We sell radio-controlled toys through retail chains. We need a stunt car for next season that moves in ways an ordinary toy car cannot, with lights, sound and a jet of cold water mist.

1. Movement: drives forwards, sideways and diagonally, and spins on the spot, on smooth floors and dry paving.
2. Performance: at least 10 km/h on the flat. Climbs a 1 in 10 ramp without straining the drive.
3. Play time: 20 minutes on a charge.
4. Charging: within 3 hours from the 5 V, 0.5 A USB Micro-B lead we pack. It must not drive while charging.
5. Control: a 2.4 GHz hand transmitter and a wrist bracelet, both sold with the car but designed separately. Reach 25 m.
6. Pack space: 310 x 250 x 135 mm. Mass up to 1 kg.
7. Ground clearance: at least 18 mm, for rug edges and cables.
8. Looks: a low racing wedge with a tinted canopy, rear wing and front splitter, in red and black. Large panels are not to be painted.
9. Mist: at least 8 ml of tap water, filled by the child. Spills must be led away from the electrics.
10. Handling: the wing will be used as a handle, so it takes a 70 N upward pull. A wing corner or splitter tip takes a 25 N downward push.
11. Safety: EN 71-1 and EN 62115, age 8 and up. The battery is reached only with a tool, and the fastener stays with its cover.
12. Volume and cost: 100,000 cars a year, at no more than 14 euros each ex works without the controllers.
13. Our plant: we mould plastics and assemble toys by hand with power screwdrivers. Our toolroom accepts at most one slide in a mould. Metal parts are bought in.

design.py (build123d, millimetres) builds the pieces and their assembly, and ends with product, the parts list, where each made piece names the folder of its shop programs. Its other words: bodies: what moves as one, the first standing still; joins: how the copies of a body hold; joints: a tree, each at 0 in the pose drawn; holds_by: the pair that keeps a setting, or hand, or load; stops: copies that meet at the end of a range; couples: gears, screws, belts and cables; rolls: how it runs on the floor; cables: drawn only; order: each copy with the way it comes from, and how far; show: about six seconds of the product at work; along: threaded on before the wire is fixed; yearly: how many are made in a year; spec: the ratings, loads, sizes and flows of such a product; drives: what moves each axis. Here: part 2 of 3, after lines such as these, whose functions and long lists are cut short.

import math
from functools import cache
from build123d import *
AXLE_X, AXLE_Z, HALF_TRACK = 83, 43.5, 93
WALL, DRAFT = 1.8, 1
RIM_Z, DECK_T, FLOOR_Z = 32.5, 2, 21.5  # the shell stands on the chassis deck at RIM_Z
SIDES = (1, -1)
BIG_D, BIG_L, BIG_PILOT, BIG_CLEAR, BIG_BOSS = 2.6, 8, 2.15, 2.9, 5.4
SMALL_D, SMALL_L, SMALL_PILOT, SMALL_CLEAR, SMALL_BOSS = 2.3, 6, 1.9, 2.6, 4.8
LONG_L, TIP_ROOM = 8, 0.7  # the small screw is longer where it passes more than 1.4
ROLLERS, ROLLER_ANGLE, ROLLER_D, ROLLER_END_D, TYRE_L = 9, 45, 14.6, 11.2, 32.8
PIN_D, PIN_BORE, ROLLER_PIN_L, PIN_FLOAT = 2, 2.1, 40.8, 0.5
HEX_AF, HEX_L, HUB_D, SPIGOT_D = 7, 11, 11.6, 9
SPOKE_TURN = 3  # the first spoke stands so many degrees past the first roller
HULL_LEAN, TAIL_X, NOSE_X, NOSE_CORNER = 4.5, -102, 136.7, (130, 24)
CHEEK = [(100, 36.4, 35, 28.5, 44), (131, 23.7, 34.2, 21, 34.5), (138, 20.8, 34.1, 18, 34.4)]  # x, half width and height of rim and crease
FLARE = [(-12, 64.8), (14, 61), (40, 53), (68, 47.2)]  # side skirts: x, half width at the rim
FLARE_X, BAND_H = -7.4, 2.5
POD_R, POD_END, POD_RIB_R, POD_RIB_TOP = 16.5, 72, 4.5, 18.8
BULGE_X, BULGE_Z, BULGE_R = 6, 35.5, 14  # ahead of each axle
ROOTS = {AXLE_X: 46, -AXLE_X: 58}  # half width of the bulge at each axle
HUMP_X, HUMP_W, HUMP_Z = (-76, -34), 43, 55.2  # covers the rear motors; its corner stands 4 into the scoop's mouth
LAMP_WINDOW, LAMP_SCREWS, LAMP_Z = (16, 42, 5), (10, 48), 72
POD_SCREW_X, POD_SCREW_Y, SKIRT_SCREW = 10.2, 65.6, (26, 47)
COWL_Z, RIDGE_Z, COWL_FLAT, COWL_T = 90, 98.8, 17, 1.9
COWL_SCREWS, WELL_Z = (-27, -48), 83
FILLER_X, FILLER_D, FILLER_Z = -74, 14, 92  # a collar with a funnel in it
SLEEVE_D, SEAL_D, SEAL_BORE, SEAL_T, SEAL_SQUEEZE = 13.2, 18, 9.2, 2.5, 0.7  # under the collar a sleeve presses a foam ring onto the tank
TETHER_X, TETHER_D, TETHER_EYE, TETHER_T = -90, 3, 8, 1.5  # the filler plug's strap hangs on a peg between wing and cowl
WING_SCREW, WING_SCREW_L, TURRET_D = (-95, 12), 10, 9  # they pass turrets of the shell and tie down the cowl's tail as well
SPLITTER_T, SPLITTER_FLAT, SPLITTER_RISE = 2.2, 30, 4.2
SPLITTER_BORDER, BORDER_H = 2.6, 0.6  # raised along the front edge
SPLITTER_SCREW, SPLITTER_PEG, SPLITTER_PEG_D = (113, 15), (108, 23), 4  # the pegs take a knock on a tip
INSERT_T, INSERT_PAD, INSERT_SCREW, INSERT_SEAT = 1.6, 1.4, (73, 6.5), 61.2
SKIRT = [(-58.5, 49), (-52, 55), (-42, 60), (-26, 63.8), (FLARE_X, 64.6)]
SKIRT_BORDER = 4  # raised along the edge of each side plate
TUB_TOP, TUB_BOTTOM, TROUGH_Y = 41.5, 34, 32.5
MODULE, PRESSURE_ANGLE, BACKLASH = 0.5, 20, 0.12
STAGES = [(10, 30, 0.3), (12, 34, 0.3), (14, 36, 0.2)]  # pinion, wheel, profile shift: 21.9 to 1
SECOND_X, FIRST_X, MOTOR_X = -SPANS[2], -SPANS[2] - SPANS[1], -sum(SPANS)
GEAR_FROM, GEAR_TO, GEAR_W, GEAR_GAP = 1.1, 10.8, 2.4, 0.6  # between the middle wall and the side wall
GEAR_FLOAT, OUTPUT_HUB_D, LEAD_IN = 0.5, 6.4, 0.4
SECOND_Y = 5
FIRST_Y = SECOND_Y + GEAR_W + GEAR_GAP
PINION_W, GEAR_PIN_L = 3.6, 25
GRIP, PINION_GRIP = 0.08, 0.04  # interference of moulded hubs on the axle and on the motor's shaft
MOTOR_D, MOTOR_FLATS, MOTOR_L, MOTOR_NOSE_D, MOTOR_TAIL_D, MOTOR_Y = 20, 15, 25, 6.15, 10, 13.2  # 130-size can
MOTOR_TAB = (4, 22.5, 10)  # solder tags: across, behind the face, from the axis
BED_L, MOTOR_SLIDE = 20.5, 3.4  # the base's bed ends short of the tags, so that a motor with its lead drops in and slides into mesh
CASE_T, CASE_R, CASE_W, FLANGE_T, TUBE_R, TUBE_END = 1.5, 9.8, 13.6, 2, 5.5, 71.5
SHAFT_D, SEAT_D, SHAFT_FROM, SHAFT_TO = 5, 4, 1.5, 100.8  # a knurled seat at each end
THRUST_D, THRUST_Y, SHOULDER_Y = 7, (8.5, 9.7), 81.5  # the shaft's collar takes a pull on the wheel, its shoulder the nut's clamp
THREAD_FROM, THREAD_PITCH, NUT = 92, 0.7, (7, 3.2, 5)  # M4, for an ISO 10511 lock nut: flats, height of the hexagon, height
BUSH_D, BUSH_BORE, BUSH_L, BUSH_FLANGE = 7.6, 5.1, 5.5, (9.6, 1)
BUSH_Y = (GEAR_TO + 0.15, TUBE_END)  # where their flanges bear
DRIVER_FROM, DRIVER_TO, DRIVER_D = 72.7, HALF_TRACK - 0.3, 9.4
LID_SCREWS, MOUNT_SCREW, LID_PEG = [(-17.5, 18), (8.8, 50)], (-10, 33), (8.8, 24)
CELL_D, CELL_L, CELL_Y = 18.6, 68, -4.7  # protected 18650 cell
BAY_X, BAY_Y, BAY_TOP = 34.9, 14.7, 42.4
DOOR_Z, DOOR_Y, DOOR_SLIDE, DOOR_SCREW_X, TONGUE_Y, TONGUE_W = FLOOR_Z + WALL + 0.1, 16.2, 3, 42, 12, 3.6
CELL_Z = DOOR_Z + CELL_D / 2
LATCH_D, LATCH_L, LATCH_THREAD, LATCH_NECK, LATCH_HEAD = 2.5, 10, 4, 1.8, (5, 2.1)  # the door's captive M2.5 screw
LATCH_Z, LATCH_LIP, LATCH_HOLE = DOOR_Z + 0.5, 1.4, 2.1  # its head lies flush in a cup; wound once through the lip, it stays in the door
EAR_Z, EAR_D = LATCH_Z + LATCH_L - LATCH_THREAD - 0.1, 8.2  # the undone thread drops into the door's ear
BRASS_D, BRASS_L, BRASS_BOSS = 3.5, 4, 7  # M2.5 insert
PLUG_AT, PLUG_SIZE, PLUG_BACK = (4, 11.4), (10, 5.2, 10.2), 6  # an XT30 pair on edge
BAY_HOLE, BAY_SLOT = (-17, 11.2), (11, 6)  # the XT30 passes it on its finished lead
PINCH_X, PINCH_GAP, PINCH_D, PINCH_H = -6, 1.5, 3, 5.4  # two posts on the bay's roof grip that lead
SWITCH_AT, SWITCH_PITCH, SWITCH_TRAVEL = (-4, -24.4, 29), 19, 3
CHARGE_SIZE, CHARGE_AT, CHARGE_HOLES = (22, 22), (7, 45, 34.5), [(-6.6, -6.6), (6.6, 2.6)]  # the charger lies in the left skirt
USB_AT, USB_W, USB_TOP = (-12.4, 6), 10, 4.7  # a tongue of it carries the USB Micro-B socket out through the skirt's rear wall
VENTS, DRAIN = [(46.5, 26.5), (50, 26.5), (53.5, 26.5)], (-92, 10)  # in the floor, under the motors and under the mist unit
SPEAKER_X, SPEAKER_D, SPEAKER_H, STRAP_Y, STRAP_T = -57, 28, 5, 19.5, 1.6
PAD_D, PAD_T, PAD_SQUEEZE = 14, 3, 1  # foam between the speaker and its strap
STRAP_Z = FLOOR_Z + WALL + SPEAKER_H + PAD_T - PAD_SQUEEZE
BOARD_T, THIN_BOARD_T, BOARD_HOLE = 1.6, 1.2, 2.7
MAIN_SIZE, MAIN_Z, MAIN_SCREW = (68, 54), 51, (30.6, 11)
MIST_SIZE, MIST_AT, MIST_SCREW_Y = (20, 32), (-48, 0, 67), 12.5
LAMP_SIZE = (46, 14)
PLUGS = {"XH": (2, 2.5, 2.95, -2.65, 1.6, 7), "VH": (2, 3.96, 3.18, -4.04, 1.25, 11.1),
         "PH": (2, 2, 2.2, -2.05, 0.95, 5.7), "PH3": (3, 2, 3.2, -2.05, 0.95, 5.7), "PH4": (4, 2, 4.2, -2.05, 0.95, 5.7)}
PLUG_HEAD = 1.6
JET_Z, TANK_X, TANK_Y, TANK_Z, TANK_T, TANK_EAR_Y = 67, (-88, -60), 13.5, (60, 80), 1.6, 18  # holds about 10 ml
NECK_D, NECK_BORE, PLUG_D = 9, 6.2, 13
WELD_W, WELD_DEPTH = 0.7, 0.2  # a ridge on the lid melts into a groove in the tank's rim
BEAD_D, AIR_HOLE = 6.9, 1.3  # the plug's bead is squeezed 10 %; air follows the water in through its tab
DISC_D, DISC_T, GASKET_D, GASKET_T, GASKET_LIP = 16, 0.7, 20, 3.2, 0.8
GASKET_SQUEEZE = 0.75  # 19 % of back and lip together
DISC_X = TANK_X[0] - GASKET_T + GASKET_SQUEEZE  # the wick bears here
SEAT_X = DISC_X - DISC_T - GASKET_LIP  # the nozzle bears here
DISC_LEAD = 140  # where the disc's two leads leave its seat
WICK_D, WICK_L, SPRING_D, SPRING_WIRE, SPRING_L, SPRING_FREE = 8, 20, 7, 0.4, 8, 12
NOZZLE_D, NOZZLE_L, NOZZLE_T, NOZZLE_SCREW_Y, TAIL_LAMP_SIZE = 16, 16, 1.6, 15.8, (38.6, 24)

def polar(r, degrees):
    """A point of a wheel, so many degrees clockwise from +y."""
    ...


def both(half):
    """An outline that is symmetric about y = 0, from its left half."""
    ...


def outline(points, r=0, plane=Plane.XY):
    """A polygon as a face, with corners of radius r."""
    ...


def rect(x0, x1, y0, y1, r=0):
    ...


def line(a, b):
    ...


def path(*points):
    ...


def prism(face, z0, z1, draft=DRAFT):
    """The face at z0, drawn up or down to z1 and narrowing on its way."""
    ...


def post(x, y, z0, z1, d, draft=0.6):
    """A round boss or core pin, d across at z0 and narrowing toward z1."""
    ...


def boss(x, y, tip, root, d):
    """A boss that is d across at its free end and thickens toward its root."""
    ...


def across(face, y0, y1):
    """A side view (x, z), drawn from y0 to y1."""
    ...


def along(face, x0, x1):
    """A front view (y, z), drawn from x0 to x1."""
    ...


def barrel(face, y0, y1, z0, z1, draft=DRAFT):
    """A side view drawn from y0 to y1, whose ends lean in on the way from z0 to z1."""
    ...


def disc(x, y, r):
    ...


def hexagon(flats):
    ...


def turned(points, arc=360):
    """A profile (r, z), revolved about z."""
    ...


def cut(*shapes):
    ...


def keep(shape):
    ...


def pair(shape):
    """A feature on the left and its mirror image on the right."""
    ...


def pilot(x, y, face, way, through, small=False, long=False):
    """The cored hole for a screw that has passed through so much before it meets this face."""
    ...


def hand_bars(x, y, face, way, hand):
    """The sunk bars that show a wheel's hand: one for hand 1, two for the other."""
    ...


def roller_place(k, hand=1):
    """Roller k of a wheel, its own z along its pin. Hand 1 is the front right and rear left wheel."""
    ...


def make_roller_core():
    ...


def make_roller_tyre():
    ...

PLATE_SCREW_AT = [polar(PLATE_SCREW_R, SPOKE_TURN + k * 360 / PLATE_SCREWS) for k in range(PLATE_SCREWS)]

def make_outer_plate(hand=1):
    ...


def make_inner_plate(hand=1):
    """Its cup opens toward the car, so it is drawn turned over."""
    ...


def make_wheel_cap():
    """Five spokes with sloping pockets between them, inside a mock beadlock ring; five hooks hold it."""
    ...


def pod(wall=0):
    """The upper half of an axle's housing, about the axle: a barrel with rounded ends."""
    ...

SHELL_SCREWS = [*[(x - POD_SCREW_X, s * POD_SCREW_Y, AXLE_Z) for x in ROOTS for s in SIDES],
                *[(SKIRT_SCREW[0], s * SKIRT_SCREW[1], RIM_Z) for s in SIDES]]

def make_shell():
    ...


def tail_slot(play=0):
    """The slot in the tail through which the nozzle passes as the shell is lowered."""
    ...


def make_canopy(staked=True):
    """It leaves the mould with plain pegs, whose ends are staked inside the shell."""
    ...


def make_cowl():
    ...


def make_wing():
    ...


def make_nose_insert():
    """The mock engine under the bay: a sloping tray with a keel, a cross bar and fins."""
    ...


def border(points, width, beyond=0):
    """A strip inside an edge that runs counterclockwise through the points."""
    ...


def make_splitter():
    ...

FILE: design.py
# ======== Drive train: gears and shafts have their z along the axle, pointing outward
def teeth(count, shift, gap_first=False):
    """An involute outline with a tooth, or a gap, on +x."""
    r, alpha = MODULE * count / 2, math.radians(PRESSURE_ANGLE)
    base, root, tip = r * math.cos(alpha), r - MODULE * (1.25 - shift), r + MODULE * (shift + (0.9 if shift > 0 else 1))
    involute = lambda a: math.tan(a) - a
    thick = MODULE * (math.pi / 2 + 2 * shift * math.tan(alpha)) - BACKLASH / 2
    half = lambda q: thick / (2 * r) + involute(alpha) - involute(math.acos(min(base / q, 1)))
    start, pitch, edges = max(base, root), 2 * math.pi / count, []
    for k in range(count):
        at = lambda q, s, n=k: (q * math.cos(a := (n + gap_first / 2) * pitch + s * half(q)), q * math.sin(a))
        for s in SIDES:
            edges.append(Edge.make_three_point_arc(at(start, s), at((start + tip) / 2, s), at(tip, s)))
            if root < start:
                edges.append(line(at(root, s), at(start, s)))
        edges += [line(at(tip, -1), at(tip, 1)), line(at(root, 1), at(root, -1, k + 1))]
    return Face(Wire(edges))


def pinion_teeth(stage):
    return teeth(STAGES[stage][0], STAGES[stage][2], True)


def wheel_teeth(stage):
    return teeth(STAGES[stage][1], -STAGES[stage][2])


def make_pinion():
    with BuildPart() as gear:
        add(prism(pinion_teeth(0), GEAR_TO - PINION_W, GEAR_TO, 0))
        Cylinder((PIN_D - PINION_GRIP) / 2, 30, mode=Mode.SUBTRACT)
    return gear.part


def make_first_gear():
    with BuildPart() as gear:
        add(prism(wheel_teeth(0), FIRST_Y, FIRST_Y + GEAR_W, 0))
        add(prism(pinion_teeth(1), FIRST_Y, SECOND_Y - 0.3, 0))
        add([post(0, 0, FIRST_Y, GEAR_FROM, 4.4), post(0, 0, FIRST_Y, GEAR_TO, 4.4)])
        Cylinder(PIN_BORE / 2, 30, mode=Mode.SUBTRACT)
        cut(post(0, 0, GEAR_FROM, GEAR_FROM + 2, PIN_BORE + 0.3, 3))  # leads the pin in
    return gear.part


def make_second_gear():
    with BuildPart() as gear:
        add(prism(wheel_teeth(1), SECOND_Y, SECOND_Y + GEAR_W, 0))
        add(prism(pinion_teeth(2), SECOND_Y, GEAR_FROM, 0))
        add(post(0, 0, SECOND_Y, GEAR_TO, 4.6))
        Cylinder(PIN_BORE / 2, 30, mode=Mode.SUBTRACT)
    return gear.part


def make_output_gear():
    """It is pressed onto its knurl as far as the shaft's collar."""
    with BuildPart() as gear:
        add(prism(wheel_teeth(2), SHAFT_FROM, SECOND_Y - GEAR_GAP, 0))
        add([post(0, 0, SHAFT_FROM, THRUST_Y[0], OUTPUT_HUB_D), post(0, 0, SHAFT_FROM, GEAR_FROM, OUTPUT_HUB_D)])
        Cylinder((SEAT_D - GRIP) / 2, 30, mode=Mode.SUBTRACT)
        cut(post(0, 0, THRUST_Y[0], THRUST_Y[0] - 0.6, SEAT_D + 0.8, 40))
    return gear.part


def rod(d, z0, z1, edge=0.2):
    with BuildPart() as pin:
        with Locations((0, 0, (z0 + z1) / 2)):
            Cylinder(d / 2, z1 - z0)
        chamfer(pin.edges().filter_by(GeomType.CIRCLE), edge)
    return pin.part


def make_roller_pin():
    return rod(PIN_D, -ROLLER_PIN_L / 2, ROLLER_PIN_L / 2)


def make_gear_pin():
    return rod(PIN_D, -GEAR_PIN_L / 2, GEAR_PIN_L / 2)


def shaft_profile(tip_d=SEAT_D, collar=True):
    """The axle (r, z) from the gear's seat to the end that takes the nut."""
    r, seat, tip, (near, far), thrust = SHAFT_D / 2, SEAT_D / 2, tip_d / 2, THRUST_Y, THRUST_D / 2
    flange = [(thrust - 0.2, near), (thrust, near + 0.2), (thrust, far - 0.2), (thrust - 0.2, far), (r, far)] if collar else [(r, near)]
    step = [(seat, THREAD_FROM - 0.4), (tip, THREAD_FROM)] if tip < seat else []
    return [(0, SHAFT_FROM), (seat - LEAD_IN, SHAFT_FROM), (seat, SHAFT_FROM + LEAD_IN), (seat, near - 0.2), (seat + 0.2, near), *flange,
            (r, SHOULDER_Y), (seat + 0.2, SHOULDER_Y), (seat, SHOULDER_Y + 0.2), *step, (tip, SHAFT_TO - LEAD_IN), (tip - LEAD_IN, SHAFT_TO), (0, SHAFT_TO)]


def make_axle_shaft():
    """Knurled for the output gear and the hexagon driver; the steel runs right through the wheel to its nut."""
    with BuildPart() as shaft:
        add(turned(shaft_profile()))
    return shaft.part


def make_bush():
    """Its flange bears at z = 0."""
    (flange_d, flange_t), r, bore = BUSH_FLANGE, BUSH_D / 2, BUSH_BORE / 2
    with BuildPart() as bush:
        add(turned([(bore, -flange_t), (flange_d / 2, -flange_t), (flange_d / 2, 0), (r, 0), (r, BUSH_L), (bore, BUSH_L)]))
        rims = bush.edges().filter_by(GeomType.CIRCLE).group_by(Axis.Z)
        chamfer([*rims[-1], rims[0].sort_by(SortBy.RADIUS)[0]], 0.3)
    return bush.part


def make_hex_driver():
    """The usual 7 mm hexagon of toy wheels; the wheel's nut clamps it against the shaft's shoulder."""
    shoulder, waist = HALF_TRACK - HEX_L - 0.2, (SHOULDER_Y + DRIVER_TO) / 2
    with BuildPart() as driver:
        add(post(0, 0, shoulder, DRIVER_FROM, DRIVER_D))
        add(prism(hexagon(HEX_AF - 0.05), shoulder, DRIVER_TO, 0.55))
        cut(*[post(0, 0, waist, end, SEAT_D - GRIP, -0.55) for end in (SHOULDER_Y, DRIVER_TO)], post(0, 0, DRIVER_FROM, SHOULDER_Y, SHAFT_D + 0.3))
        cut(post(0, 0, SHOULDER_Y, SHOULDER_Y + 0.4, SEAT_D + 0.5, 40))
    return driver.part


def motor_section(grow=0):
    return (disc(0, 0, MOTOR_D / 2 + grow) & rect(-20, 20, -MOTOR_FLATS / 2 - grow, MOTOR_FLATS / 2 + grow)).faces()[0]


def make_motor():
    """The can, with its solder tags and suppression capacitor on the flat toward -y."""
    x, z, y = MOTOR_TAB
    with BuildPart() as motor:
        add(prism(motor_section(), MOTOR_Y, MOTOR_Y + MOTOR_L, 0))
        add([post(0, 0, MOTOR_Y, MOTOR_Y - 1.6, MOTOR_NOSE_D, 0), post(0, 0, MOTOR_Y, MOTOR_Y + MOTOR_L + 2, MOTOR_TAIL_D, 0)])
        with Locations([(s * x, 1.5 - y, MOTOR_Y + z) for s in SIDES]):
            Box(1.6, 3, 0.4)
        with Locations((0, -MOTOR_FLATS / 2 - 0.7, MOTOR_Y + z)):
            Box(4, 1.8, 2)
        Cylinder(PIN_D / 2 + 0.03, 100, mode=Mode.SUBTRACT)
    return motor.part


def make_motor_shaft():
    """Its end is knurled for the pinion; the ridges are left off"""
    return rod(PIN_D, MOTOR_Y - 8, MOTOR_Y + MOTOR_L + 1.8)


def upper(face):
    return (face & rect(-60, 60, 0, 30)).faces()[0]


def gear_case(grow):
    """The side view of the room round the gears, above the joint."""
    r, back, top = CASE_R + grow, MOTOR_X - 6 - grow, MOTOR_FLATS / 2 + 0.15 + grow
    return Face(Wire([Edge.make_three_point_arc((r, 0), (0.8 * r, 0.6 * r), (0, r)),
                      *path((0, r), (FIRST_X - 1, r - 1.2), (MOTOR_X + 2, top), (back + 1, top), (back, 0), (r, 0))]))


def seat(x, d):
    """Half a round seat above the joint, whose mouth flares to lead its pin or bush in."""
    r = d / 2
    meets = math.degrees(math.asin(r / (r + LEAD_IN)))
    left, right = [(x + s * polar(r, meets)[0], polar(r, meets)[1]) for s in (-1, 1)]
    return Face(Wire([Edge.make_three_point_arc(left, (x, r), right), *path(right, (x + r + LEAD_IN, 0), (x - r - LEAD_IN, 0), left)]))


def gearbox_half(ear, bed_l):
    """One half of an axle's housing, above the joint: two motor beds, two gear rooms and a tube to each wheel."""
    bed = lambda grow: upper(motor_section(grow)).moved(Pos(MOTOR_X, 0))
    groove = lambda x, d, y0, y1: pair(across(disc(x, 0, d / 2), y0, y1))
    rooms = [barrel(gear_case(0), GEAR_FROM - GEAR_FLOAT / 2, GEAR_TO + GEAR_FLOAT / 2, 0, 12, 0.7),
             barrel(bed(0.05), MOTOR_Y - 0.15, MOTOR_Y + MOTOR_L + 0.15, 0, 12, 0.7)]
    with BuildPart() as half:
        add(barrel(gear_case(CASE_T), -CASE_W, CASE_W, 0, 12))
        add(pair(barrel(bed(CASE_T + 0.15), MOTOR_Y - 1.9, MOTOR_Y + bed_l, 0, 12)))
        add(barrel(upper(disc(0, 0, TUBE_R)), -TUBE_END, TUBE_END, 0, 12))
        for x0, x1, y in [(FIRST_X - 2, 0, LID_SCREWS[0][1] + 4), (-3, LID_SCREWS[1][0] + 3.3, LID_SCREWS[1][1] + 3.5), *ear]:
            add(prism(rect(x0, x1, -y, y, 3), 0, FLANGE_T))
        for room in rooms:
            box, c = room.bounding_box(), LEAD_IN - 0.1
            cut(*pair(room))
            cut(*pair(prism(rect(box.min.X - c, box.max.X + c, box.min.Y - c, box.max.Y + c), 0, 2 * LEAD_IN, 35)))
        cut(*groove(MOTOR_X, MOTOR_NOSE_D + 0.1, 5, 20), *groove(MOTOR_X, MOTOR_TAIL_D + 0.06, 30, 45))
        pin_end = (GEAR_PIN_L + PIN_FLOAT) / 2
        cut(across(seat(FIRST_X, PIN_D + 0.04), -MOTOR_Y, MOTOR_Y), across(seat(SECOND_X, PIN_D + 0.04), -pin_end, pin_end))
        cut(*groove(0, SHAFT_D + 1.2, 5, TUBE_END + 1))
        cut(*pair(prism(rect(MOTOR_X - 4.5, MOTOR_X + 4.5, MOTOR_Y + 3, MOTOR_Y + 17, 1.5), 10, 6)))  # the cans shed their heat here
        for y0, y1 in ((BUSH_Y[0] - 2, BUSH_Y[0] + BUSH_L + 1), (BUSH_Y[1] - BUSH_L - 1, BUSH_Y[1] + 2)):
            cut(*pair(barrel(seat(0, BUSH_D + 0.04), y0, y1, 0, 12, 0.7)))
    return half.part


TANK_POST = (-FILLER_X - AXLE_X, TANK_EAR_Y)


def make_gearbox_lid():
    with BuildPart() as lid:
        add(gearbox_half([], MOTOR_L + 1.6))
        for s in SIDES:
            top = TANK_Z[0] - AXLE_Z
            add(boss(TANK_POST[0], s * TANK_POST[1], top, 1, BIG_BOSS - 0.2))
            cut(pilot(TANK_POST[0], s * TANK_POST[1], top, -1, WALL), post(TANK_POST[0], s * TANK_POST[1], 0, top - BIG_L - 0.5, BIG_CLEAR))
        with Locations([(x, s * y, FLANGE_T) for x, y in LID_SCREWS for s in SIDES]):
            Hole(BIG_CLEAR / 2, FLANGE_T)
        with Locations([(LID_PEG[0], s * LID_PEG[1], FLANGE_T) for s in SIDES]):
            Hole(1.15, FLANGE_T)
    return lid.part


def make_gearbox_base():
    with BuildPart() as base:
        add(gearbox_half([(MOUNT_SCREW[0] - 3.5, 2, MOUNT_SCREW[1] + 3.5)], BED_L))
        for s in SIDES:
            for x, y in LID_SCREWS:
                add(post(x, s * y, 1, BIG_L - 0.3, BIG_BOSS))
                cut(pilot(x, s * y, 0, 1, FLANGE_T))
            add(post(LID_PEG[0], s * LID_PEG[1], 0, -1.8, 2.1, 2))
            cut(post(MOUNT_SCREW[0], s * MOUNT_SCREW[1], -1, 3, BIG_CLEAR, 0))
        mirror(about=Plane.XY, mode=Mode.REPLACE)
    return base.part


# ======== Chassis
def deck_outline():
    """Under the shell's rim, and out round the side skirts."""
    (x, y), front, rear = NOSE_CORNER, ROOTS[AXLE_X], ROOTS[-AXLE_X]
    bulge, back, skirt = BULGE_X + BULGE_R, -AXLE_X - POD_R - 0.3, (AXLE_X - POD_R - 3.5, FLARE[-1][1] + 0.7)
    half = [*path((x - 0.3, y - 0.3), (AXLE_X + bulge, CHEEK[0][1] - 1.3), (AXLE_X + bulge, front), (AXLE_X - POD_R - 1, front), skirt),
            Edge.make_spline([skirt, *FLARE[-2:0:-1], SKIRT[-1]]), Edge.make_spline(SKIRT[::-1]),
            *path(SKIRT[0], (bulge - AXLE_X, SKIRT[0][1] - 1), (bulge - AXLE_X, rear), (back, rear), (back, 26), (TAIL_X, 26), (TAIL_X, 0))]
    nose = Edge.make_three_point_arc((x - 0.3, 0.3 - y), (NOSE_X - 0.3, 0), (x - 0.3, y - 0.3))
    return Face(Wire([*half, *[e.mirror(Plane.XZ) for e in half], nose]))


def tub(wall=0):
    """The belly: a box under each axle, a well under each pair of motors and a trough between them."""
    top, low, parts = RIM_Z + wall / 2 - 1 + bool(wall), FLOOR_Z + wall, []
    for x, half in ROOTS.items():
        box = rect(x - POD_R + wall + 0.2, x + BULGE_X + BULGE_R - 0.4 - wall, wall + 0.4 - half, half - 0.4 - wall, 2.2 - wall)
        parts.append(prism(box, low, AXLE_Z + 1 if wall else top, -DRAFT))
    front = lambda w0, w1: outline([(wall - w0, top), (w0 - wall, top), (w1 - wall * 0.6, low), (wall * 0.6 - w1, low)])
    wells = [along(front(TUB_TOP, TUB_BOTTOM), -80, 80) & prism(rect(x0 + wall, x1 - wall, -50, 50), top + 1, low - 1, 2)
             for x0, x1 in ((-72, HUMP_X[1] - 0.5), (-HUMP_X[1], 74))]
    return [*parts, *[w.solids()[0] for w in wells], along(front(TROUGH_Y, TROUGH_Y - 1), -50, 50)]


def lower_pod(x, wall=0):
    """The black lower halves of an axle's two housings, each with the wall that closes the box."""
    start = ROOTS[x] - WALL - 0.3
    with BuildPart() as housing:
        add(pod(wall).mirror(Plane.XY).moved(Pos(x, 0, AXLE_Z)))
        keep(Solid.make_box(60, 60, 60, Plane((x - 30, start + 1 - 4 * wall, 0))))
        if not wall:
            wall_end = along(outline([(start, RIM_Z - 0.5), (ROOTS[x], RIM_Z - 0.5), (ROOTS[x], RIM_Z), (ROOTS[x] + 0.2, AXLE_Z),
                                      (start + 0.2, AXLE_Z)]), x - 20, x + 20)
            add((wall_end & prism(rect(x - POD_R - 0.25, x + POD_R + 0.25, 30, 70), RIM_Z - 0.5, AXLE_Z + 1, 0.7)).solids()[0])
    return pair(housing.part.solids()[0])


def grille():
    return [(SPEAKER_X + 4 * (i + j / 2), 3.5 * j) for j in range(-2, 3) for i in range(-2, 3) if abs(i + j) < 3]


def make_chassis():
    floor, (sx, sy, sz), under = FLOOR_Z + WALL, SWITCH_AT, RIM_Z - DECK_T
    with BuildPart() as chassis:
        add(prism(deck_outline(), RIM_Z, under, 0))
        plate = (prism(border(SKIRT[::-1], SKIRT_BORDER), RIM_Z, RIM_Z + BORDER_H, 0) & prism(rect(SKIRT[0][0] + 4.5, FLARE_X - 0.3, 0, POD_END), RIM_Z, RIM_Z + 1))
        add(pair(plate.solids()[0]))
        add(tub())
        for x, half in ROOTS.items():
            add(lower_pod(x))
            add(pair(prism(rect(x + POD_R - 1, x + BULGE_X + BULGE_R - 0.05, half - 9.8, half - 0.05), RIM_Z - 1, BULGE_Z)))
        cut(*tub(WALL))
        for x in ROOTS:
            with BuildPart(mode=Mode.PRIVATE) as room:
                add(lower_pod(x, WALL))
                cut(*pair(prism(rect(x - POD_R, x - POD_SCREW_X + 4.3, POD_SCREW_Y - 4.3, POD_END, 1.5), AXLE_Z - 20, AXLE_Z + 1)))
            cut(room.part, across(disc(x, AXLE_Z, TUBE_R + 0.02), POD_END - 4, POD_END + 1),
                across(disc(x, AXLE_Z, TUBE_R + 0.02), -POD_END - 1, 4 - POD_END))
        # Tail panel under the nozzle
        add((along(tail_slot(0.2), TAIL_X - 1, TAIL_X + 5) & across(outline([(TAIL_X, RIM_Z), (TAIL_X + 3, RIM_Z), (TAIL_X + 2.5, JET_Z - 4),
                                                                             (TAIL_X + 1.1, JET_Z - 4)]), -20, 20)).solids()[0])
        cut(along(disc(0, JET_Z, NOZZLE_D / 2 + 0.3), TAIL_X - 1, TAIL_X + 4))
        # Battery bay with the door's rebate, the cell's saddles and the lead's hole
        add(prism(rect(-BAY_X - WALL, BAY_X + WALL, -BAY_Y - WALL, BAY_Y + WALL, 2.8), floor - 0.5, BAY_TOP + WALL, 0.7))
        add([prism(rect(-BAY_X - 1, BAY_X + DOOR_SLIDE + 2.6, -DOOR_Y - 2, DOOR_Y + 2, 2), floor - 0.5, DOOR_Z + WALL),
             prism(rect(BAY_X, DOOR_SCREW_X + DOOR_SLIDE + 6.8, -6.5, 6.5, 4), floor - 0.5, EAR_Z + WALL)])
        add(boss(DOOR_SCREW_X, 0, EAR_Z + BRASS_L + 0.1, EAR_Z, BRASS_BOSS))
        r = EAR_D / 2 + 0.2
        cut(prism(rect(DOOR_SCREW_X - r, DOOR_SCREW_X + DOOR_SLIDE + r, -r, r, 3), DOOR_Z - 0.1, EAR_Z))
        with BuildPart(mode=Mode.PRIVATE) as bay:
            add(prism(rect(-BAY_X, BAY_X, -BAY_Y, BAY_Y, 1), DOOR_Z - 0.1, BAY_TOP, 0.7))
            for x in (-24, 24):
                cut(prism(rect(x - 0.7, x + 0.7, -BAY_Y - 1, CELL_Y + CELL_D / 2 + 0.8), BAY_TOP + 1, CELL_Z + 2, 0.6))
            add(along(disc(CELL_Y, CELL_Z, CELL_D / 2 + 0.1), -30, 30))
            back, plug_top = PLUG_AT[0] - PLUG_SIZE[0] - 1.2, DOOR_Z + PLUG_SIZE[2]
            cut(prism(rect(back, PLUG_AT[0] + PLUG_BACK, PLUG_AT[1] - 0.7, PLUG_AT[1] + 0.7), BAY_TOP + 1, plug_top + 0.3, 0.6))
            cut(prism(rect(back - 0.8, back + 0.8, PLUG_AT[1] - 2, BAY_Y + 1), BAY_TOP + 1, plug_top - 1.4, 0.6))
        cut(bay.part, prism(door_outline(0.2, DOOR_SLIDE), FLOOR_Z - 1, DOOR_Z, 0), post(DOOR_SCREW_X, 0, EAR_Z - 1, EAR_Z + BRASS_L + 1, BRASS_D, 0))
        (x, y), (w, h), roof = BAY_HOLE, BAY_SLOT, BAY_TOP + WALL
        cut(prism(rect(x - w / 2, x + w / 2, y - h / 2, y + h / 2, 0.6), BAY_TOP - 1, roof + 1, 0))
        add([post(PINCH_X, y + s * (PINCH_GAP + PINCH_D) / 2, roof - 0.5, roof + PINCH_H, PINCH_D + 0.1) for s in SIDES])
        cut(*pair(prism(rect(-BAY_X - WALL - 0.3, 1 - BAY_X, TONGUE_Y - TONGUE_W / 2 - 0.3, TONGUE_Y + TONGUE_W / 2 + 0.3), FLOOR_Z - 1,
                        DOOR_Z + WALL + 0.2, 0.6)))
        # Switch pocket
        add(prism(rect(sx - 7.6, sx + 7.6, sy - 4.6, sy + 4.6, 2.5), floor - 0.5, sz))
        cut(prism(rect(sx - 6, sx + 6, sy - 3, sy + 3, 1), FLOOR_Z - 1, sz - 1.6),
            prism(rect(sx - 1.5 - SWITCH_TRAVEL - 0.2, sx + 1.7 + SWITCH_TRAVEL, sy - 1.8, sy + 1.8), sz - 2, sz + 1, 0))
        # Speaker seat and grille
        add(turned([(SPEAKER_D / 2 + 0.15, floor - 0.5), (SPEAKER_D / 2 + 1.4, floor - 0.5), (SPEAKER_D / 2 + 1.3, floor + 2),
                    (SPEAKER_D / 2 + 0.2, floor + 2)]).moved(Pos(SPEAKER_X, 0, 0)))
        cut(*[post(x, y, FLOOR_Z - 1, floor + 1, 2, 0) for x, y in grille()])
        # Air for the motors, drains for spilt water, and the sill of the charging port
        cut(*[slot for x, y in VENTS for e in SIDES
              for slot in pair(prism(rect(e * x - 0.8, e * x + 0.8, y - 4, y + 4, 0.6), FLOOR_Z - 1, floor + 1))])
        cut(*pair(post(*DRAIN, FLOOR_Z - 1, floor + 1, 3, 0)))
        # Each corner's mark, in the belly
        for end, side, hand, _ in WHEELS.values():
            cut(*hand_bars(end * AXLE_X, side * (ROOTS[end * AXLE_X] - 6), FLOOR_Z, 1, hand))
        (cx, cy, cz), (ux, uy) = CHARGE_AT, USB_AT
        add(prism(rect(cx + ux - 1.4, cx + ux + 0.8, cy + uy - USB_W / 2, cy + uy + USB_W / 2), RIM_Z - 0.5, cz))
        add([post(cx + x, cy + y, RIM_Z - 1, cz - SMALL_L - 0.8, SMALL_BOSS) for x, y in CHARGE_HOLES])
        # Screw bosses: place, top, foot, what the screw passes first, long screw
        bosses = [*[(sx + s * SWITCH_PITCH / 2, sy, sz, floor, 0.5, False) for s in SIDES],
                  *[(cx + x, cy + y, cz, RIM_Z, THIN_BOARD_T, False) for x, y in CHARGE_HOLES],
                  *[(SPEAKER_X, s * STRAP_Y, STRAP_Z, floor, STRAP_T, True) for s in SIDES],
                  *[(e * MAIN_SCREW[0], s * MAIN_SCREW[1], MAIN_Z, BAY_TOP + WALL, BOARD_T, True) for e in SIDES for s in SIDES]]
        for x, y, top, foot, through, long in bosses:
            add(boss(x, y, top, foot - 0.5, SMALL_BOSS))
            cut(pilot(x, y, top, -1, through, True, long))
        for e in SIDES:
            for s in SIDES:
                x, y = e * (AXLE_X + MOUNT_SCREW[0]), s * MOUNT_SCREW[1]
                add(boss(x, y, AXLE_Z - FLANGE_T, floor - 0.5, BIG_BOSS - 0.2))
                cut(pilot(x, y, AXLE_Z - FLANGE_T, -1, FLANGE_T), post(x, y, FLOOR_Z - 1, AXLE_Z - BIG_L - 2.2, BIG_CLEAR + 0.3))
        for s in SIDES:
            add(boss(SPLITTER_SCREW[0], s * SPLITTER_SCREW[1], under + 7.4, RIM_Z - 1, BIG_BOSS))
            cut(pilot(SPLITTER_SCREW[0], s * SPLITTER_SCREW[1], under, 1, SPLITTER_T))
        add(pair(post(*SPLITTER_PEG, under, under - SPLITTER_T, SPLITTER_PEG_D, 1)))
        for x, y, z in SHELL_SCREWS:
            cut(post(x, y, z - 3, z + 1, BIG_CLEAR, 0), boss(x, y, z - DECK_T, FLOOR_Z - 1, BIG_BOSS))
    return chassis.part


def door_outline(play=0, slide=0):
    x, y, ear = BAY_X + 0.6 + play, DOOR_Y + play, 4.5 + play
    return outline(both([(DOOR_SCREW_X + ear + slide, ear), (x + slide, ear), (x + slide, y), (-x, y)]), 1)


def make_battery_door():
    """Two tongues hook over the floor at the rear; it slides forward once its screw is out."""
    top = DOOR_Z
    with BuildPart() as door:
        add(prism(door_outline(), top, top - WALL, 0))
        hook = outline([(2 - BAY_X, top - 1), (1.9 - BAY_X, top + 1.6), (-BAY_X - 4.4, top + 1.6), (-BAY_X - 4.4, top + 0.7),
                        (-BAY_X - 3.5, top + 0.1), (-BAY_X - 0.6, top + 0.1), (-BAY_X - 0.6, top - 1)])
        add(pair(across(hook, TONGUE_Y - TONGUE_W / 2, TONGUE_Y + TONGUE_W / 2)))
        fence = PLUG_AT[1] - PLUG_SIZE[1] / 2 - 0.2
        stop = PLUG_AT[0] + PLUG_BACK + 0.3  # the fence and the stop keep the battery's plug in its place
        add([prism(rect(PLUG_AT[0] - PLUG_SIZE[0], stop - 2, fence - 1.2, fence), top, top + 3),
             prism(rect(stop, stop + 1.2, PLUG_AT[1] - 2, PLUG_AT[1] + 2), top, top + 1.5)])
        with Locations((22, 0, top - WALL)), GridLocations(2.6, 0, 5, 1):
            Box(1.2, 14, 0.8, mode=Mode.SUBTRACT)
        lip, room = LATCH_Z + LATCH_LIP, LATCH_D + 0.5
        add([post(DOOR_SCREW_X, 0, top, lip + 0.2, EAR_D, 2), boss(DOOR_SCREW_X, 0, EAR_Z, lip, room + 2 * WALL - 0.6)])
        cut(boss(DOOR_SCREW_X, 0, LATCH_Z, top - WALL - 1, LATCH_HEAD[0] + 0.4), boss(DOOR_SCREW_X, 0, lip, EAR_Z + 1, room))
        with Locations((DOOR_SCREW_X, 0, EAR_Z)):
            Hole(LATCH_HOLE / 2)
    return door.part


def make_speaker_strap():
    with BuildPart() as strap:
        with BuildSketch():
            SlotCenterToCenter(2 * STRAP_Y, 7, rotation=90)
            Circle(7)
        extrude(amount=STRAP_T)
        add(prism(rect(-0.6, 0.6, 4 - STRAP_Y, STRAP_Y - 4), STRAP_T - 0.5, STRAP_T + 1.2))
        with Locations([(0, s * STRAP_Y, STRAP_T) for s in SIDES]):
            Hole(SMALL_CLEAR / 2)
    return strap.part


# ======== Mist unit
def at_jet(x):
    """On the mist's axis at x, with z pointing rearward and x to the left."""
    return Location(Plane((x, 0, JET_Z), x_dir=(0, 1, 0), z_dir=(-1, 0, 0)))


def tank_mouth(grow=0):
    return rect(TANK_X[0] + TANK_T - grow, TANK_X[1] - TANK_T + grow, TANK_T - TANK_Y - grow, TANK_Y - TANK_T + grow, 1.5 + grow)


def weld_seam(width, depth, draft=10):
    """A ring on the middle of the tank's rim, so wide at the rim and so deep."""
    top = TANK_Z[1]
    outside, inside = tank_mouth((TANK_T + width) / 2), tank_mouth((TANK_T - width) / 2)
    return prism(outside, top, top - depth, draft) - prism(inside, top, top - depth, -draft)

def make_tank():
    """The wick lies in a channel on the floor and passes through the rear wall, which carries the disc's seat."""
    (rear, front), (low, top), deep, r = TANK_X, TANK_Z, TANK_X[0] - SEAT_X, GASKET_D / 2
    seat = DISC_X + WICK_L + SPRING_L
    with BuildPart() as tank:
        add(prism(rect(rear + 0.5, front + 0.3, -TANK_Y - 0.3, TANK_Y + 0.3, 3.3), low, top, 0.85))
        wide, chin = NOZZLE_SCREW_Y + 3.3, JET_Z - r - 2
        shield = outline([(wide - 0.3, top), (0.3 - wide, top), (-wide, low), (-6, chin), (6, chin), (wide, low)])
        add((along(shield, rear, rear + 5) & across(outline([(rear, top), (rear + 3.3, top), (rear + 3.6, low), (rear + 1.8, low),
                                                             (rear + 1.6, chin), (rear, chin)]), -30, 30)).solids()[0])
        add(prism(rect(FILLER_X - 4, FILLER_X + 4, -TANK_EAR_Y - 3.5, TANK_EAR_Y + 3.5, 3), low + WALL, low, 0))
        add(prism(rect(front - 4, MIST_AT[0] + 4, -MIST_SCREW_Y - 3.5, MIST_SCREW_Y + 3.5, 3), low + WALL, low, 0))
        cut(prism(tank_mouth(), top, low + TANK_T, 0.6), weld_seam(WELD_W, WELD_DEPTH))
        for s in SIDES:
            add(prism(rect(rear + 7, front - 1, s * (WICK_D / 2 + 0.8) - 0.7, s * (WICK_D / 2 + 0.8) + 0.7), low + 1, JET_Z + 2, 0.6))
            add(boss(MIST_AT[0], s * MIST_SCREW_Y, MIST_AT[2], low + 1, SMALL_BOSS))
            cut(pilot(MIST_AT[0], s * MIST_SCREW_Y, MIST_AT[2], -1, THIN_BOARD_T, True),
                post(FILLER_X, s * TANK_EAR_Y, low - 1, low + 3, BIG_CLEAR, 0))
        add(prism(rect(rear + 7, front - 1, -0.6, 0.6), low + 1, JET_Z - WICK_D / 2 - 0.05, 0))
        add(prism(rect(seat - 0.05, front - 1, -WICK_D / 2 - 0.5, WICK_D / 2 + 0.5), low + 1, JET_Z + WICK_D / 2, 0.6))
        with Locations(at_jet(rear)):
            add(turned([(r + 0.3, -0.2), (r + 1.7, -0.2), (r + 1.6, deep), (r + 0.4, deep)]))
            add([boss(s * NOZZLE_SCREW_Y, 0, deep, -0.2, BIG_BOSS) for s in SIDES])
            cut(*[pilot(s * NOZZLE_SCREW_Y, 0, deep, -1, NOZZLE_T + THIN_BOARD_T) for s in SIDES], post(0, 0, 1, -3, WICK_D + 0.5))
            cut(prism(rect(-1.6, 1.6, r - 1, r + 3), deep + 1, deep - 2).rotate(Axis.Z, -DISC_LEAD))
    return tank.part


def make_tank_lid(welded=True):
    """It leaves the mould with a pointed ridge, which the ultrasonic horn melts into the tank's groove."""
    top = TANK_Z[1]
    with BuildPart() as lid:
        add(prism(tank_mouth(TANK_T), top, top + TANK_T, 0))
        add(prism(tank_mouth(-0.05), top, top - 1.5, 2))
        cut(prism(tank_mouth(-1.2), top - 2, top, 2))
        add(weld_seam(WELD_W, WELD_DEPTH) if welded else weld_seam(WELD_W - 0.1, 2 * WELD_DEPTH, 34))
        add(boss(FILLER_X, 0, COWL_Z, top + 1, NECK_D))
        add(prism(rect(TANK_X[1] - 2, TANK_X[1] - 0.8, 2 - TANK_Y, TANK_Y - 2), top + 1, top + TANK_T + 2.2))  # turns spills away from the boards
        for s in SIDES:  # ribs that keep the wick and its spring down
            add(prism(rect(FILLER_X + s * 7 - 2.6, FILLER_X + s * 7 + 2.6, -0.7, 0.7), top + 0.5, JET_Z + WICK_D / 2 + 0.2, 0.6))
        cut(post(FILLER_X, 0, COWL_Z, top - 1, NECK_BORE))
    return lid.part


def make_gasket():
    """The disc rings between its back and its lip, with its leads in the notch; the rim stands clear, so that only the disc's edge is squeezed."""
    r, rim, free = DISC_D / 2, GASKET_D / 2, GASKET_SQUEEZE + 0.15
    lip, top = GASKET_T + DISC_T, GASKET_T + DISC_T + GASKET_LIP
    with BuildPart() as gasket:
        add(turned([(r - 2.5, 0), (r, 0), (r + 0.4, free), (rim, free), (rim, top), (r - 1.4, top), (r - 1.4, lip), (r, lip), (r, GASKET_T),
                    (r - 2.5, GASKET_T)]))
        cut(prism(rect(-1.3, 1.3, r - 2, GASKET_D), top + 1, GASKET_T).rotate(Axis.Z, -DISC_LEAD))
    return gasket.part


def collar_outline():
    """The flange of the nozzle, and the lamp board on it."""
    with BuildSketch() as collar:
        Circle(TAIL_LAMP_SIZE[1] / 2)
        SlotOverall(TAIL_LAMP_SIZE[0], 14)
        with Locations([(s * NOZZLE_SCREW_Y, 0) for s in SIDES]):
            Circle(BIG_CLEAR / 2, mode=Mode.SUBTRACT)
    return collar.sketch


def make_nozzle():
    """It clamps the disc, and glows in the light of the tail lamps."""
    r = NOZZLE_D / 2
    with BuildPart() as nozzle:
        extrude(collar_outline(), NOZZLE_T)
        add(post(0, 0, 0, NOZZLE_L, NOZZLE_D, 1))
        cut(turned([(0, -1), (r - 3.2, -1), (r - 3.2, 0.4), (r - 2, 2), (r - 1.5, NOZZLE_L + 1), (0, NOZZLE_L + 1)]))
    return nozzle.part


def make_filler_plug():
    """A hollow stopper with a sealing bead and a tab, on a strap that ends in an eye."""
    r, bead, eye, neck = NECK_BORE / 2, BEAD_D / 2, TETHER_X - FILLER_X, COWL_Z - FILLER_Z
    with BuildPart() as plug:
        add(turned([(0, 1.8), (PLUG_D / 2 - 0.4, 1.8), (PLUG_D / 2, TETHER_T), (PLUG_D / 2, 0), (r, 0), (r, neck - 0.8), (bead, neck - 1.6),
                    (bead, neck - 2.8), (r - 0.5, neck - 4.6), (r - 1.5, neck - 4.6), (r - 1.7, -0.4), (0, -0.4)]))
        add([barrel(outline([(-5.6, 1), (5.6, 1), (4.4, 5), (-4.4, 5)], 0.8), -1, 1, 0, 8, 2), post(0, 0, 1, 5.2, 3.6, 2)])
        add([prism(rect(eye, -2 - r, -2.6, 2.6), 0, TETHER_T), post(eye, 0, 0, TETHER_T, TETHER_EYE, 1)])
        cut(post(eye, 0, -1, 3, TETHER_D + 0.6, 0))
        Cylinder(AIR_HOLE / 2, 20, mode=Mode.SUBTRACT)
    return plug.part


def make_wick_spring():
    with BuildPart() as spring:
        add(turned([(SPRING_D / 2 - SPRING_WIRE, 0), (SPRING_D / 2, 0), (SPRING_D / 2, SPRING_L), (SPRING_D / 2 - SPRING_WIRE, SPRING_L)]))
    return spring.part


# ======== Circuit boards, bare
MAIN_HOLES = [(e * MAIN_SCREW[0], s * MAIN_SCREW[1]) for e in SIDES for s in SIDES]
MIST_HOLES = [(0, s * MIST_SCREW_Y) for s in SIDES]
LAMP_X = sum(LAMP_SCREWS) / 2
LAMP_HOLES = [(x - LAMP_X, 0) for x in LAMP_SCREWS]
BOARD_R = 2


def bare_board(size, thickness, holes):
    with BuildPart() as board:
        with BuildSketch():
            RectangleRounded(*size, BOARD_R)
            with Locations(holes):
                Circle(BOARD_HOLE / 2, mode=Mode.SUBTRACT)
        extrude(amount=thickness)
    return board.part


def make_main_board():
    return bare_board(MAIN_SIZE, BOARD_T, MAIN_HOLES)


def make_mist_board():
    return bare_board(MIST_SIZE, THIN_BOARD_T, MIST_HOLES)


def make_charger_board():
    (length, width), (tip, y) = CHARGE_SIZE, USB_AT
    with BuildPart() as board:
        add(prism(outline([(length / 2, -width / 2), (length / 2, width / 2), (tip, y + USB_W / 2), (tip, y - USB_W / 2),
                           (-length / 2, y - USB_W / 2), (-length / 2, -width / 2)], 0.6), 0, THIN_BOARD_T, 0))
        with Locations(CHARGE_HOLES):
            Cylinder(BOARD_HOLE / 2, 10, mode=Mode.SUBTRACT)
    return board.part


def make_canopy_lamp_board():
    return bare_board(LAMP_SIZE, THIN_BOARD_T, LAMP_HOLES)


def make_tail_lamp_board():
    with BuildPart() as board:
        extrude(collar_outline(), THIN_BOARD_T)
        Cylinder(NOZZLE_D / 2 + 0.2, 10, mode=Mode.SUBTRACT)
    return board.part


# ======== Bought parts
def make_screw(d, length):
    """A thread-forming pan head screw with a cross recess."""
    r, h = 0.95 * d, 0.83 * d
    with BuildPart() as screw:
        add(turned([(0, -length), (0.1 * d, -length), (d / 2, 0.8 * d - length), (d / 2, 0), (r, 0), (r, 0.55 * h), (0.66 * r, h), (0, h)]))
        with Locations((0, 0, h)):
            for turn in (0, 90):
                Box(d, 0.22 * d, h, rotation=(0, 0, turn), mode=Mode.SUBTRACT)
    return screw.part


def make_door_screw():
    """A captive pan head screw: its neck is thinner than the root of its thread."""
    (d, h), r, neck, start = LATCH_HEAD, LATCH_D / 2, LATCH_NECK / 2, LATCH_THREAD - LATCH_L
    with BuildPart() as screw:
        add(turned([(0, -LATCH_L), (r - 0.3, -LATCH_L), (r, 0.3 - LATCH_L), (r, start), (neck, start), (neck, 0), (d / 2, 0), (d / 2, 0.55 * h),
                    (d / 3, h), (0, h)]))
        with Locations((0, 0, h)):
            for turn in (0, 90):
                Box(LATCH_D, 0.22 * LATCH_D, h, rotation=(0, 0, turn), mode=Mode.SUBTRACT)
    return screw.part


def make_brass_insert():
    """Its knurl is left off"""
    with BuildPart() as insert:
        add(post(0, 0, 0, -BRASS_L, BRASS_D, 0))
        Cylinder(LATCH_D / 2, 3 * BRASS_L, mode=Mode.SUBTRACT)
    return insert.part


def make_neck_seal():
    with BuildPart() as seal:
        add(post(0, 0, 0, SEAL_T, SEAL_D, 0))
        Cylinder(SEAL_BORE / 2, 3 * SEAL_T, mode=Mode.SUBTRACT)
    return seal.part


def make_lock_nut():
    flats, body, height = NUT
    with BuildPart() as nut:
        add([prism(hexagon(flats), 0, body, 0), post(0, 0, body, height, flats - 0.4, 15)])
        Cylinder(SEAT_D / 2, 3 * height, mode=Mode.SUBTRACT)
    return nut.part


def make_cell():
    return rod(CELL_D, -CELL_L / 2, CELL_L / 2, 0.8)


def make_battery_plug():
    """The cell's half: the XT30 with the shrouded contacts."""
    _, width, height = PLUG_SIZE
    with BuildPart() as plug:
        add(prism(rect(0, PLUG_BACK, -width / 2, width / 2), 0, height, 0))
        add(prism(rect(-5.5, 0, 0.6 - width / 2, width / 2 - 0.6), 0.6, height - 0.6, 0))
    return plug.part


def make_battery_socket():
    length, width, height = PLUG_SIZE
    with BuildPart() as socket:
        add(prism(rect(-length, 0, -width / 2, width / 2), 0, height, 0))
        cut(prism(rect(-5.7, 1, 0.6 - width / 2, width / 2 - 0.6), 0.6, height - 0.6, 0))
    return socket.part


def make_speaker_pad():
    return rod(PAD_D, 0, PAD_T, 0.1)


def make_plug(kind):
    """It stands in its socket on the board, whose face is z = 0; its contacts lie off the middle, so it goes in one way only."""
    pins, pitch, half, back, front, height = PLUGS[kind]
    with BuildPart() as plug:
        add([prism(rect(-half, half, back, front), 1.5, height + 0.05, 0),
             prism(rect(-half - 0.7, half + 0.7, back - 0.7, front + 0.3), height + 0.05, height + PLUG_HEAD, 0)])
        with GridLocations(pitch, 0, pins, 1):
            Box(1, 1, 2 * height, mode=Mode.SUBTRACT)
    return plug.part


def make_switch():
    with BuildPart() as switch:
        add(prism(rect(-SWITCH_PITCH / 2 - 2.3, SWITCH_PITCH / 2 + 2.3, -3.7, 3.7, 2), 0, 0.5, 0))
        add(prism(rect(-7, 7, -3.5, 3.5), 0, 7, 0))
        with Locations((0, 0, 8.5)), GridLocations(4.5, 0, 3, 1):
            Box(0.5, 2, 3)
        cut(prism(rect(-3.5 - SWITCH_TRAVEL / 2, 3.5 + SWITCH_TRAVEL / 2, -2.55, 2.55), 0.5, 3.6, 0),
            prism(rect(-1.6 - SWITCH_TRAVEL / 2, 1.6 + SWITCH_TRAVEL / 2, -1.55, 1.55), -1, 1, 0))
        cut(*[post(s * SWITCH_PITCH / 2, 0, -1, 1, SMALL_CLEAR, 0) for s in SIDES])
    return switch.part


def make_switch_slider():
    with BuildPart() as slider:
        add([prism(rect(-3.5, 3.5, -2.5, 2.5), 0.55, 3.55, 0), prism(rect(-1.5, 1.5, -1.5, 1.5), -7, 1, 0)])
    return slider.part


def make_speaker():
    with BuildPart() as speaker:
        add(turned([(0, 1), (SPEAKER_D / 2 - 2, 0.8), (SPEAKER_D / 2 - 2, 0), (SPEAKER_D / 2, 0), (SPEAKER_D / 2, 2.2), (7.5, 3), (7.5, SPEAKER_H),
                    (0, SPEAKER_H)]))
    return speaker.part


def make_mist_disc():
    return rod(DISC_D, 0, DISC_T, 0.1)


def make_wick():
    return rod(WICK_D, 0, WICK_L, 0.3)


# ======== Where the pieces sit
# Each wheel: end of the car, side, hand, and how far its first roller stands past the top
WHEELS = {"front left": (1, 1, -1, 2), "front right": (1, -1, 1, 60), "rear left": (-1, 1, 1, 6), "rear right": (-1, -1, -1, -12)}
ENDS = {"front": 1, "rear": -1}
DOWN = Rot(180, 0, 0)

# Sockets and wire pads on the boards: x, y, pins
VOLTS = 3.7  # one lithium cell
MOTOR_SOCKETS = {wheel: (x, -22.5) for wheel, x in (("rear right", -22), ("rear left", -11), ("front left", 11), ("front right", 22))}  # JST XH
SOCKETS = {"speaker": (-26, 23, 2), "mist": (-16, 23, 4), "tail lamps": (-6, 23, 2), "canopy lamps": (2, 23, 2), "charger": (10, 23, 2)}  # JST PH
SUPPLY_SOCKET, SWITCH_SOCKET, AERIAL_PAD = (0, -21), (30, -20), (28, 21)  # JST VH and PH
DISC_SOCKET, MIST_PADS = (-6.2, 0), [(7.4, 5.4 - 3.6 * k) for k in range(4)]  # JST PH
CHARGE_PADS = [(3.8, -8.4), (7.4, -8.4)]
CANOPY_PADS, TAIL_PADS = [(-12, 1.8), (-12, -1.8)], [(-10.2, 4.4), (-10.2, -4.4)]


def gearbox_place(end):
    return Pos(end * AXLE_X, 0, AXLE_Z) * Rot(0, 0, 90 - 90 * end)


def train_place(wheel, x=0):
    """In the gearbox, x from the axle, with z pointing out toward that wheel."""
    end, side = WHEELS[wheel][:2]
    return Location(Plane((end * (AXLE_X + x), 0, AXLE_Z), x_dir=(end, 0, 0), z_dir=(0, side, 0)))


def motor_place(wheel):
    """Its solder tags point down."""
    end, side = WHEELS[wheel][:2]
    return train_place(wheel, MOTOR_X) * Rot(0, 0, 90 + 90 * end * side)


def wheel_place(wheel):
    end, side, hand, lead = WHEELS[wheel]
    return Pos(end * AXLE_X, side * HALF_TRACK, AXLE_Z) * Rot(0, lead, 0) * Rot(0, 0, 90 + 90 * side) * Rot(90, 0, 0)


def plug_places():
    """Each plug by what it feeds: its kind and where it stands."""
    main, mist = Pos(0, 0, MAIN_Z + BOARD_T), Pos(MIST_AT) * Pos(0, 0, THIN_BOARD_T)
    return {"supply": ("VH", main * Pos(*SUPPLY_SOCKET) * Rot(0, 0, 180)),
            **{wheel: ("XH", main * Pos(*at)) for wheel, at in MOTOR_SOCKETS.items()},
            **{name: ("PH4" if pins == 4 else "PH", main * Pos(x, y)) for name, (x, y, pins) in SOCKETS.items()},
            "switch": ("PH3", main * Pos(*SWITCH_SOCKET) * Rot(0, 0, 90)),
            "disc": ("PH", mist * Pos(*DISC_SOCKET) * Rot(0, 0, -90))}


def tail_board_place():
    return at_jet(SEAT_X - NOZZLE_T) * Rot(0, 0, 180)


def point(place, x=0, y=0, z=0):
    return [round(v, 4) for v in (place * Pos(x, y, z)).position]


def heading(place, x=0, y=0, z=1):
    return [round(v, 6) for v in (place * Pos(x, y, z)).position - place.position]


if __name__ == "__main__":
    big, small, long = make_screw(BIG_D, BIG_L), make_screw(SMALL_D, SMALL_L), make_screw(SMALL_D, LONG_L)
    outer = {hand: make_outer_plate(hand) for hand in SIDES}
    inner = {hand: make_inner_plate(hand) for hand in SIDES}
    cap, core, tyre, roller_pin = make_wheel_cap(), make_roller_core(), make_roller_tyre(), make_roller_pin()
    base, lid, gear_pin, bush = make_gearbox_base(), make_gearbox_lid(), make_gear_pin(), make_bush()
    motor, motor_shaft, pinion, first, second = make_motor(), make_motor_shaft(), make_pinion(), make_first_gear(), make_second_gear()
    output, shaft, driver, nut = make_output_gear(), make_axle_shaft(), make_hex_driver(), make_lock_nut()
    wing_screw = make_screw(BIG_D, WING_SCREW_L)
    plugs = {kind: make_plug(kind) for kind in PLUGS}
    hands = {wheel: WHEELS[wheel][2] for wheel in WHEELS}
    rollers = [wheel_place(w) * roller_place(k, hands[w]) for w in WHEELS for k in range(ROLLERS)]
    boxes, floor = [gearbox_place(end) for end in ENDS.values()], FLOOR_Z + WALL
    assembly = Compound(children=[
        Location() * make_chassis(),  # Chassis-1
        Location() * make_shell(),  # Shell-1
        Location() * make_cowl(),  # Cowl-1
        Location() * make_wing(),  # Wing-1
        Location() * make_canopy(),  # Canopy-1
        Location() * make_nose_insert(),  # Nose insert-1
        Location() * make_splitter(),  # Splitter-1
        Location() * make_battery_door(),  # Battery door-1
        *[wheel_place(w) * outer[1] for w in WHEELS if hands[w] > 0],  # Outer plate A
        *[wheel_place(w) * outer[-1] for w in WHEELS if hands[w] < 0],  # Outer plate B
        *[wheel_place(w) * Rot(0, 180, 0) * inner[1] for w in WHEELS if hands[w] > 0],  # Inner plate A
        *[wheel_place(w) * Rot(0, 180, 0) * inner[-1] for w in WHEELS if hands[w] < 0],  # Inner plate B
        *[wheel_place(w) * Rot(0, 0, -hands[w] * SPOKE_TURN) * cap for w in WHEELS],  # Wheel cap
        *[place * core for place in rollers],  # Roller core
        *[place * tyre for place in rollers],  # Roller tyre
        *[place * roller_pin for place in rollers],  # Roller pin
        *[wheel_place(w) * Pos(hands[w] * x, y, WALL) * big for w in WHEELS for x, y in PLATE_SCREW_AT],  # Plate screw
        *[wheel_place(w) * Pos(0, 0, WALL) * nut for w in WHEELS],  # Wheel nut
        *[place * base for place in boxes],  # Gearbox base
        *[place * lid for place in boxes],  # Gearbox lid
        *[motor_place(w) * motor for w in WHEELS],  # Motor
        *[motor_place(w) * motor_shaft for w in WHEELS],  # Motor shaft
        *[train_place(w, MOTOR_X) * pinion for w in WHEELS],  # Pinion
        *[train_place(w, FIRST_X) * first for w in WHEELS],  # First gear
        *[train_place(w, SECOND_X) * second for w in WHEELS],  # Second gear
        *[train_place(w) * output for w in WHEELS],  # Output gear
        *[train_place(w) * shaft for w in WHEELS],  # Axle shaft
        *[wheel_place(w) * Pos(0, 0, -HALF_TRACK) * driver for w in WHEELS],  # Hex driver
        *[train_place(w) * Pos(0, 0, y) * turn * bush for w in WHEELS for y, turn in zip(BUSH_Y, (Location(), DOWN))],  # Bush
        *[train_place(f"{end} left", x) * gear_pin for end in ENDS for x in (FIRST_X, SECOND_X)],  # Gear pin
        *[place * Pos(x, s * y, FLANGE_T) * big for place in boxes for x, y in LID_SCREWS for s in SIDES],  # Gearbox screw
        *[place * Pos(MOUNT_SCREW[0], s * MOUNT_SCREW[1], 0) * big for place in boxes for s in SIDES],  # Mount screw
        Location() * make_tank(),  # Tank-1
        Location() * make_tank_lid(),  # Tank lid-1
        at_jet(DISC_X + WICK_L + SPRING_L) * make_wick_spring(),  # Wick spring-1
        at_jet(DISC_X + WICK_L) * make_wick(),  # Wick-1
        at_jet(TANK_X[0] + GASKET_SQUEEZE) * make_gasket(),  # Gasket-1
        at_jet(DISC_X) * make_mist_disc(),  # Mist disc-1
        at_jet(SEAT_X) * make_nozzle(),  # Nozzle-1
        tail_board_place() * make_tail_lamp_board(),  # Tail lamp board-1
        *[at_jet(SEAT_X - NOZZLE_T - THIN_BOARD_T) * Pos(s * NOZZLE_SCREW_Y, 0, 0) * big for s in SIDES],  # Nozzle screw
        *[Pos(FILLER_X, s * TANK_EAR_Y, TANK_Z[0] + WALL) * big for s in SIDES],  # Tank screw
        Pos(FILLER_X, 0, TANK_Z[1] + TANK_T) * make_neck_seal(),  # Neck seal-1
        Pos(FILLER_X, 0, FILLER_Z) * make_filler_plug(),  # Filler plug-1
        Pos(MIST_AT) * make_mist_board(),  # Mist board-1
        *[Pos(MIST_AT) * Pos(x, y, THIN_BOARD_T) * small for x, y in MIST_HOLES],  # Mist board screw
        Pos(0, 0, MAIN_Z) * make_main_board(),  # Main board-1
        *[Pos(x, y, MAIN_Z + BOARD_T) * long for x, y in MAIN_HOLES],  # Main board screw
        *[place * plugs[kind] for kind, place in plug_places().values() if kind == "VH"],  # Supply plug
        *[place * plugs[kind] for kind, place in plug_places().values() if kind == "XH"],  # Motor plug
        *[place * plugs[kind] for kind, place in plug_places().values() if kind == "PH"],  # Small plug
        *[place * plugs[kind] for kind, place in plug_places().values() if kind == "PH3"],  # Switch plug
        *[place * plugs[kind] for kind, place in plug_places().values() if kind == "PH4"],  # Mist plug
        Pos(LAMP_X, 0, LAMP_Z - THIN_BOARD_T) * make_canopy_lamp_board(),  # Canopy lamp board-1
        *[Pos(x, 0, LAMP_Z - THIN_BOARD_T) * DOWN * small for x in LAMP_SCREWS],  # Lamp screw
        Pos(SWITCH_AT) * make_switch(),  # Switch-1
        Pos(SWITCH_AT) * Pos(SWITCH_TRAVEL / 2, 0, 0) * make_switch_slider(),  # Switch slider-1
        *[Pos(SWITCH_AT) * Pos(s * SWITCH_PITCH / 2, 0, 0.5) * small for s in SIDES],  # Switch screw
        Pos(SPEAKER_X, 0, floor) * make_speaker(),  # Speaker-1
        Pos(SPEAKER_X, 0, floor + SPEAKER_H) * make_speaker_pad(),  # Speaker pad-1
        Pos(SPEAKER_X, 0, STRAP_Z) * make_speaker_strap(),  # Speaker strap-1
        *[Pos(SPEAKER_X, s * STRAP_Y, STRAP_Z + STRAP_T) * long for s in SIDES],  # Strap screw
        Pos(0, CELL_Y, CELL_Z) * Rot(0, 90, 0) * make_cell(),  # Cell-1
        Pos(*PLUG_AT, DOOR_Z) * make_battery_plug(),  # Battery plug-1
        Pos(*PLUG_AT, DOOR_Z) * make_battery_socket(),  # Battery socket-1
        Pos(CHARGE_AT) * make_charger_board(),  # Charger board-1
        *[Pos(CHARGE_AT) * Pos(x, y, THIN_BOARD_T) * small for x, y in CHARGE_HOLES],  # Charger screw
        Pos(DOOR_SCREW_X, 0, EAR_Z) * DOWN * make_brass_insert(),  # Door insert-1
        Pos(DOOR_SCREW_X, 0, LATCH_Z) * DOWN * make_door_screw(),  # Door screw-1
        *[Pos(x, y, z - DECK_T) * DOWN * big for x, y, z in SHELL_SCREWS],  # Shell screw
        *[Pos(x, 0, WELL_Z - WALL) * DOWN * big for x in COWL_SCREWS],  # Cowl screw
        *[Pos(WING_SCREW[0], s * WING_SCREW[1], COWL_Z - COWL_T - WALL) * DOWN * wing_screw for s in SIDES],  # Wing screw
        *[Pos(INSERT_SCREW[0], s * INSERT_SCREW[1], INSERT_SEAT - INSERT_PAD) * DOWN * small for s in SIDES],  # Insert screw
        *[Pos(SPLITTER_SCREW[0], s * SPLITTER_SCREW[1], RIM_Z - DECK_T - SPLITTER_T) * DOWN * big for s in SIDES],  # Splitter screw
    ])


# ======== The product
UP, UNDER, FORWARD, BACK = [0, 0, 1], [0, 0, -1], [1, 0, 0], [-1, 0, 0]
NUMBER = {wheel: n for n, wheel in enumerate(WHEELS, 1)}
RATIO = math.prod(wheel / pinion for pinion, wheel, _ in STAGES)
MOTOR_RPM, MOTOR_RATED, MOTOR_PEAK, GEAR_YIELD = 17000, 0.0013, 0.0028, 0.8  # N m at 0.9 A and at the bridges' limit of 1.7 A


def copies(name, count, after=0):
    return [f"{name}-{after + k + 1}" for k in range(count)]


def own(name, wheel, count=1):
    """The copies of a piece that belong to one wheel."""
    return copies(name, count, count * (NUMBER[wheel] - 1))


def plate(which, wheel):
    end, _, hand, _ = WHEELS[wheel]
    return f"{which} plate {'A' if hand > 0 else 'B'}-{1 if end > 0 else 2}"


def put(names, way=None, travel=30):
    return {"put": [names] if isinstance(names, str) else names, **({"from": way, "travel": travel} if way else {})}


def made(material, finish, folder, **more):
    return {"folder": folder, "material": material, "finish": finish, **more}
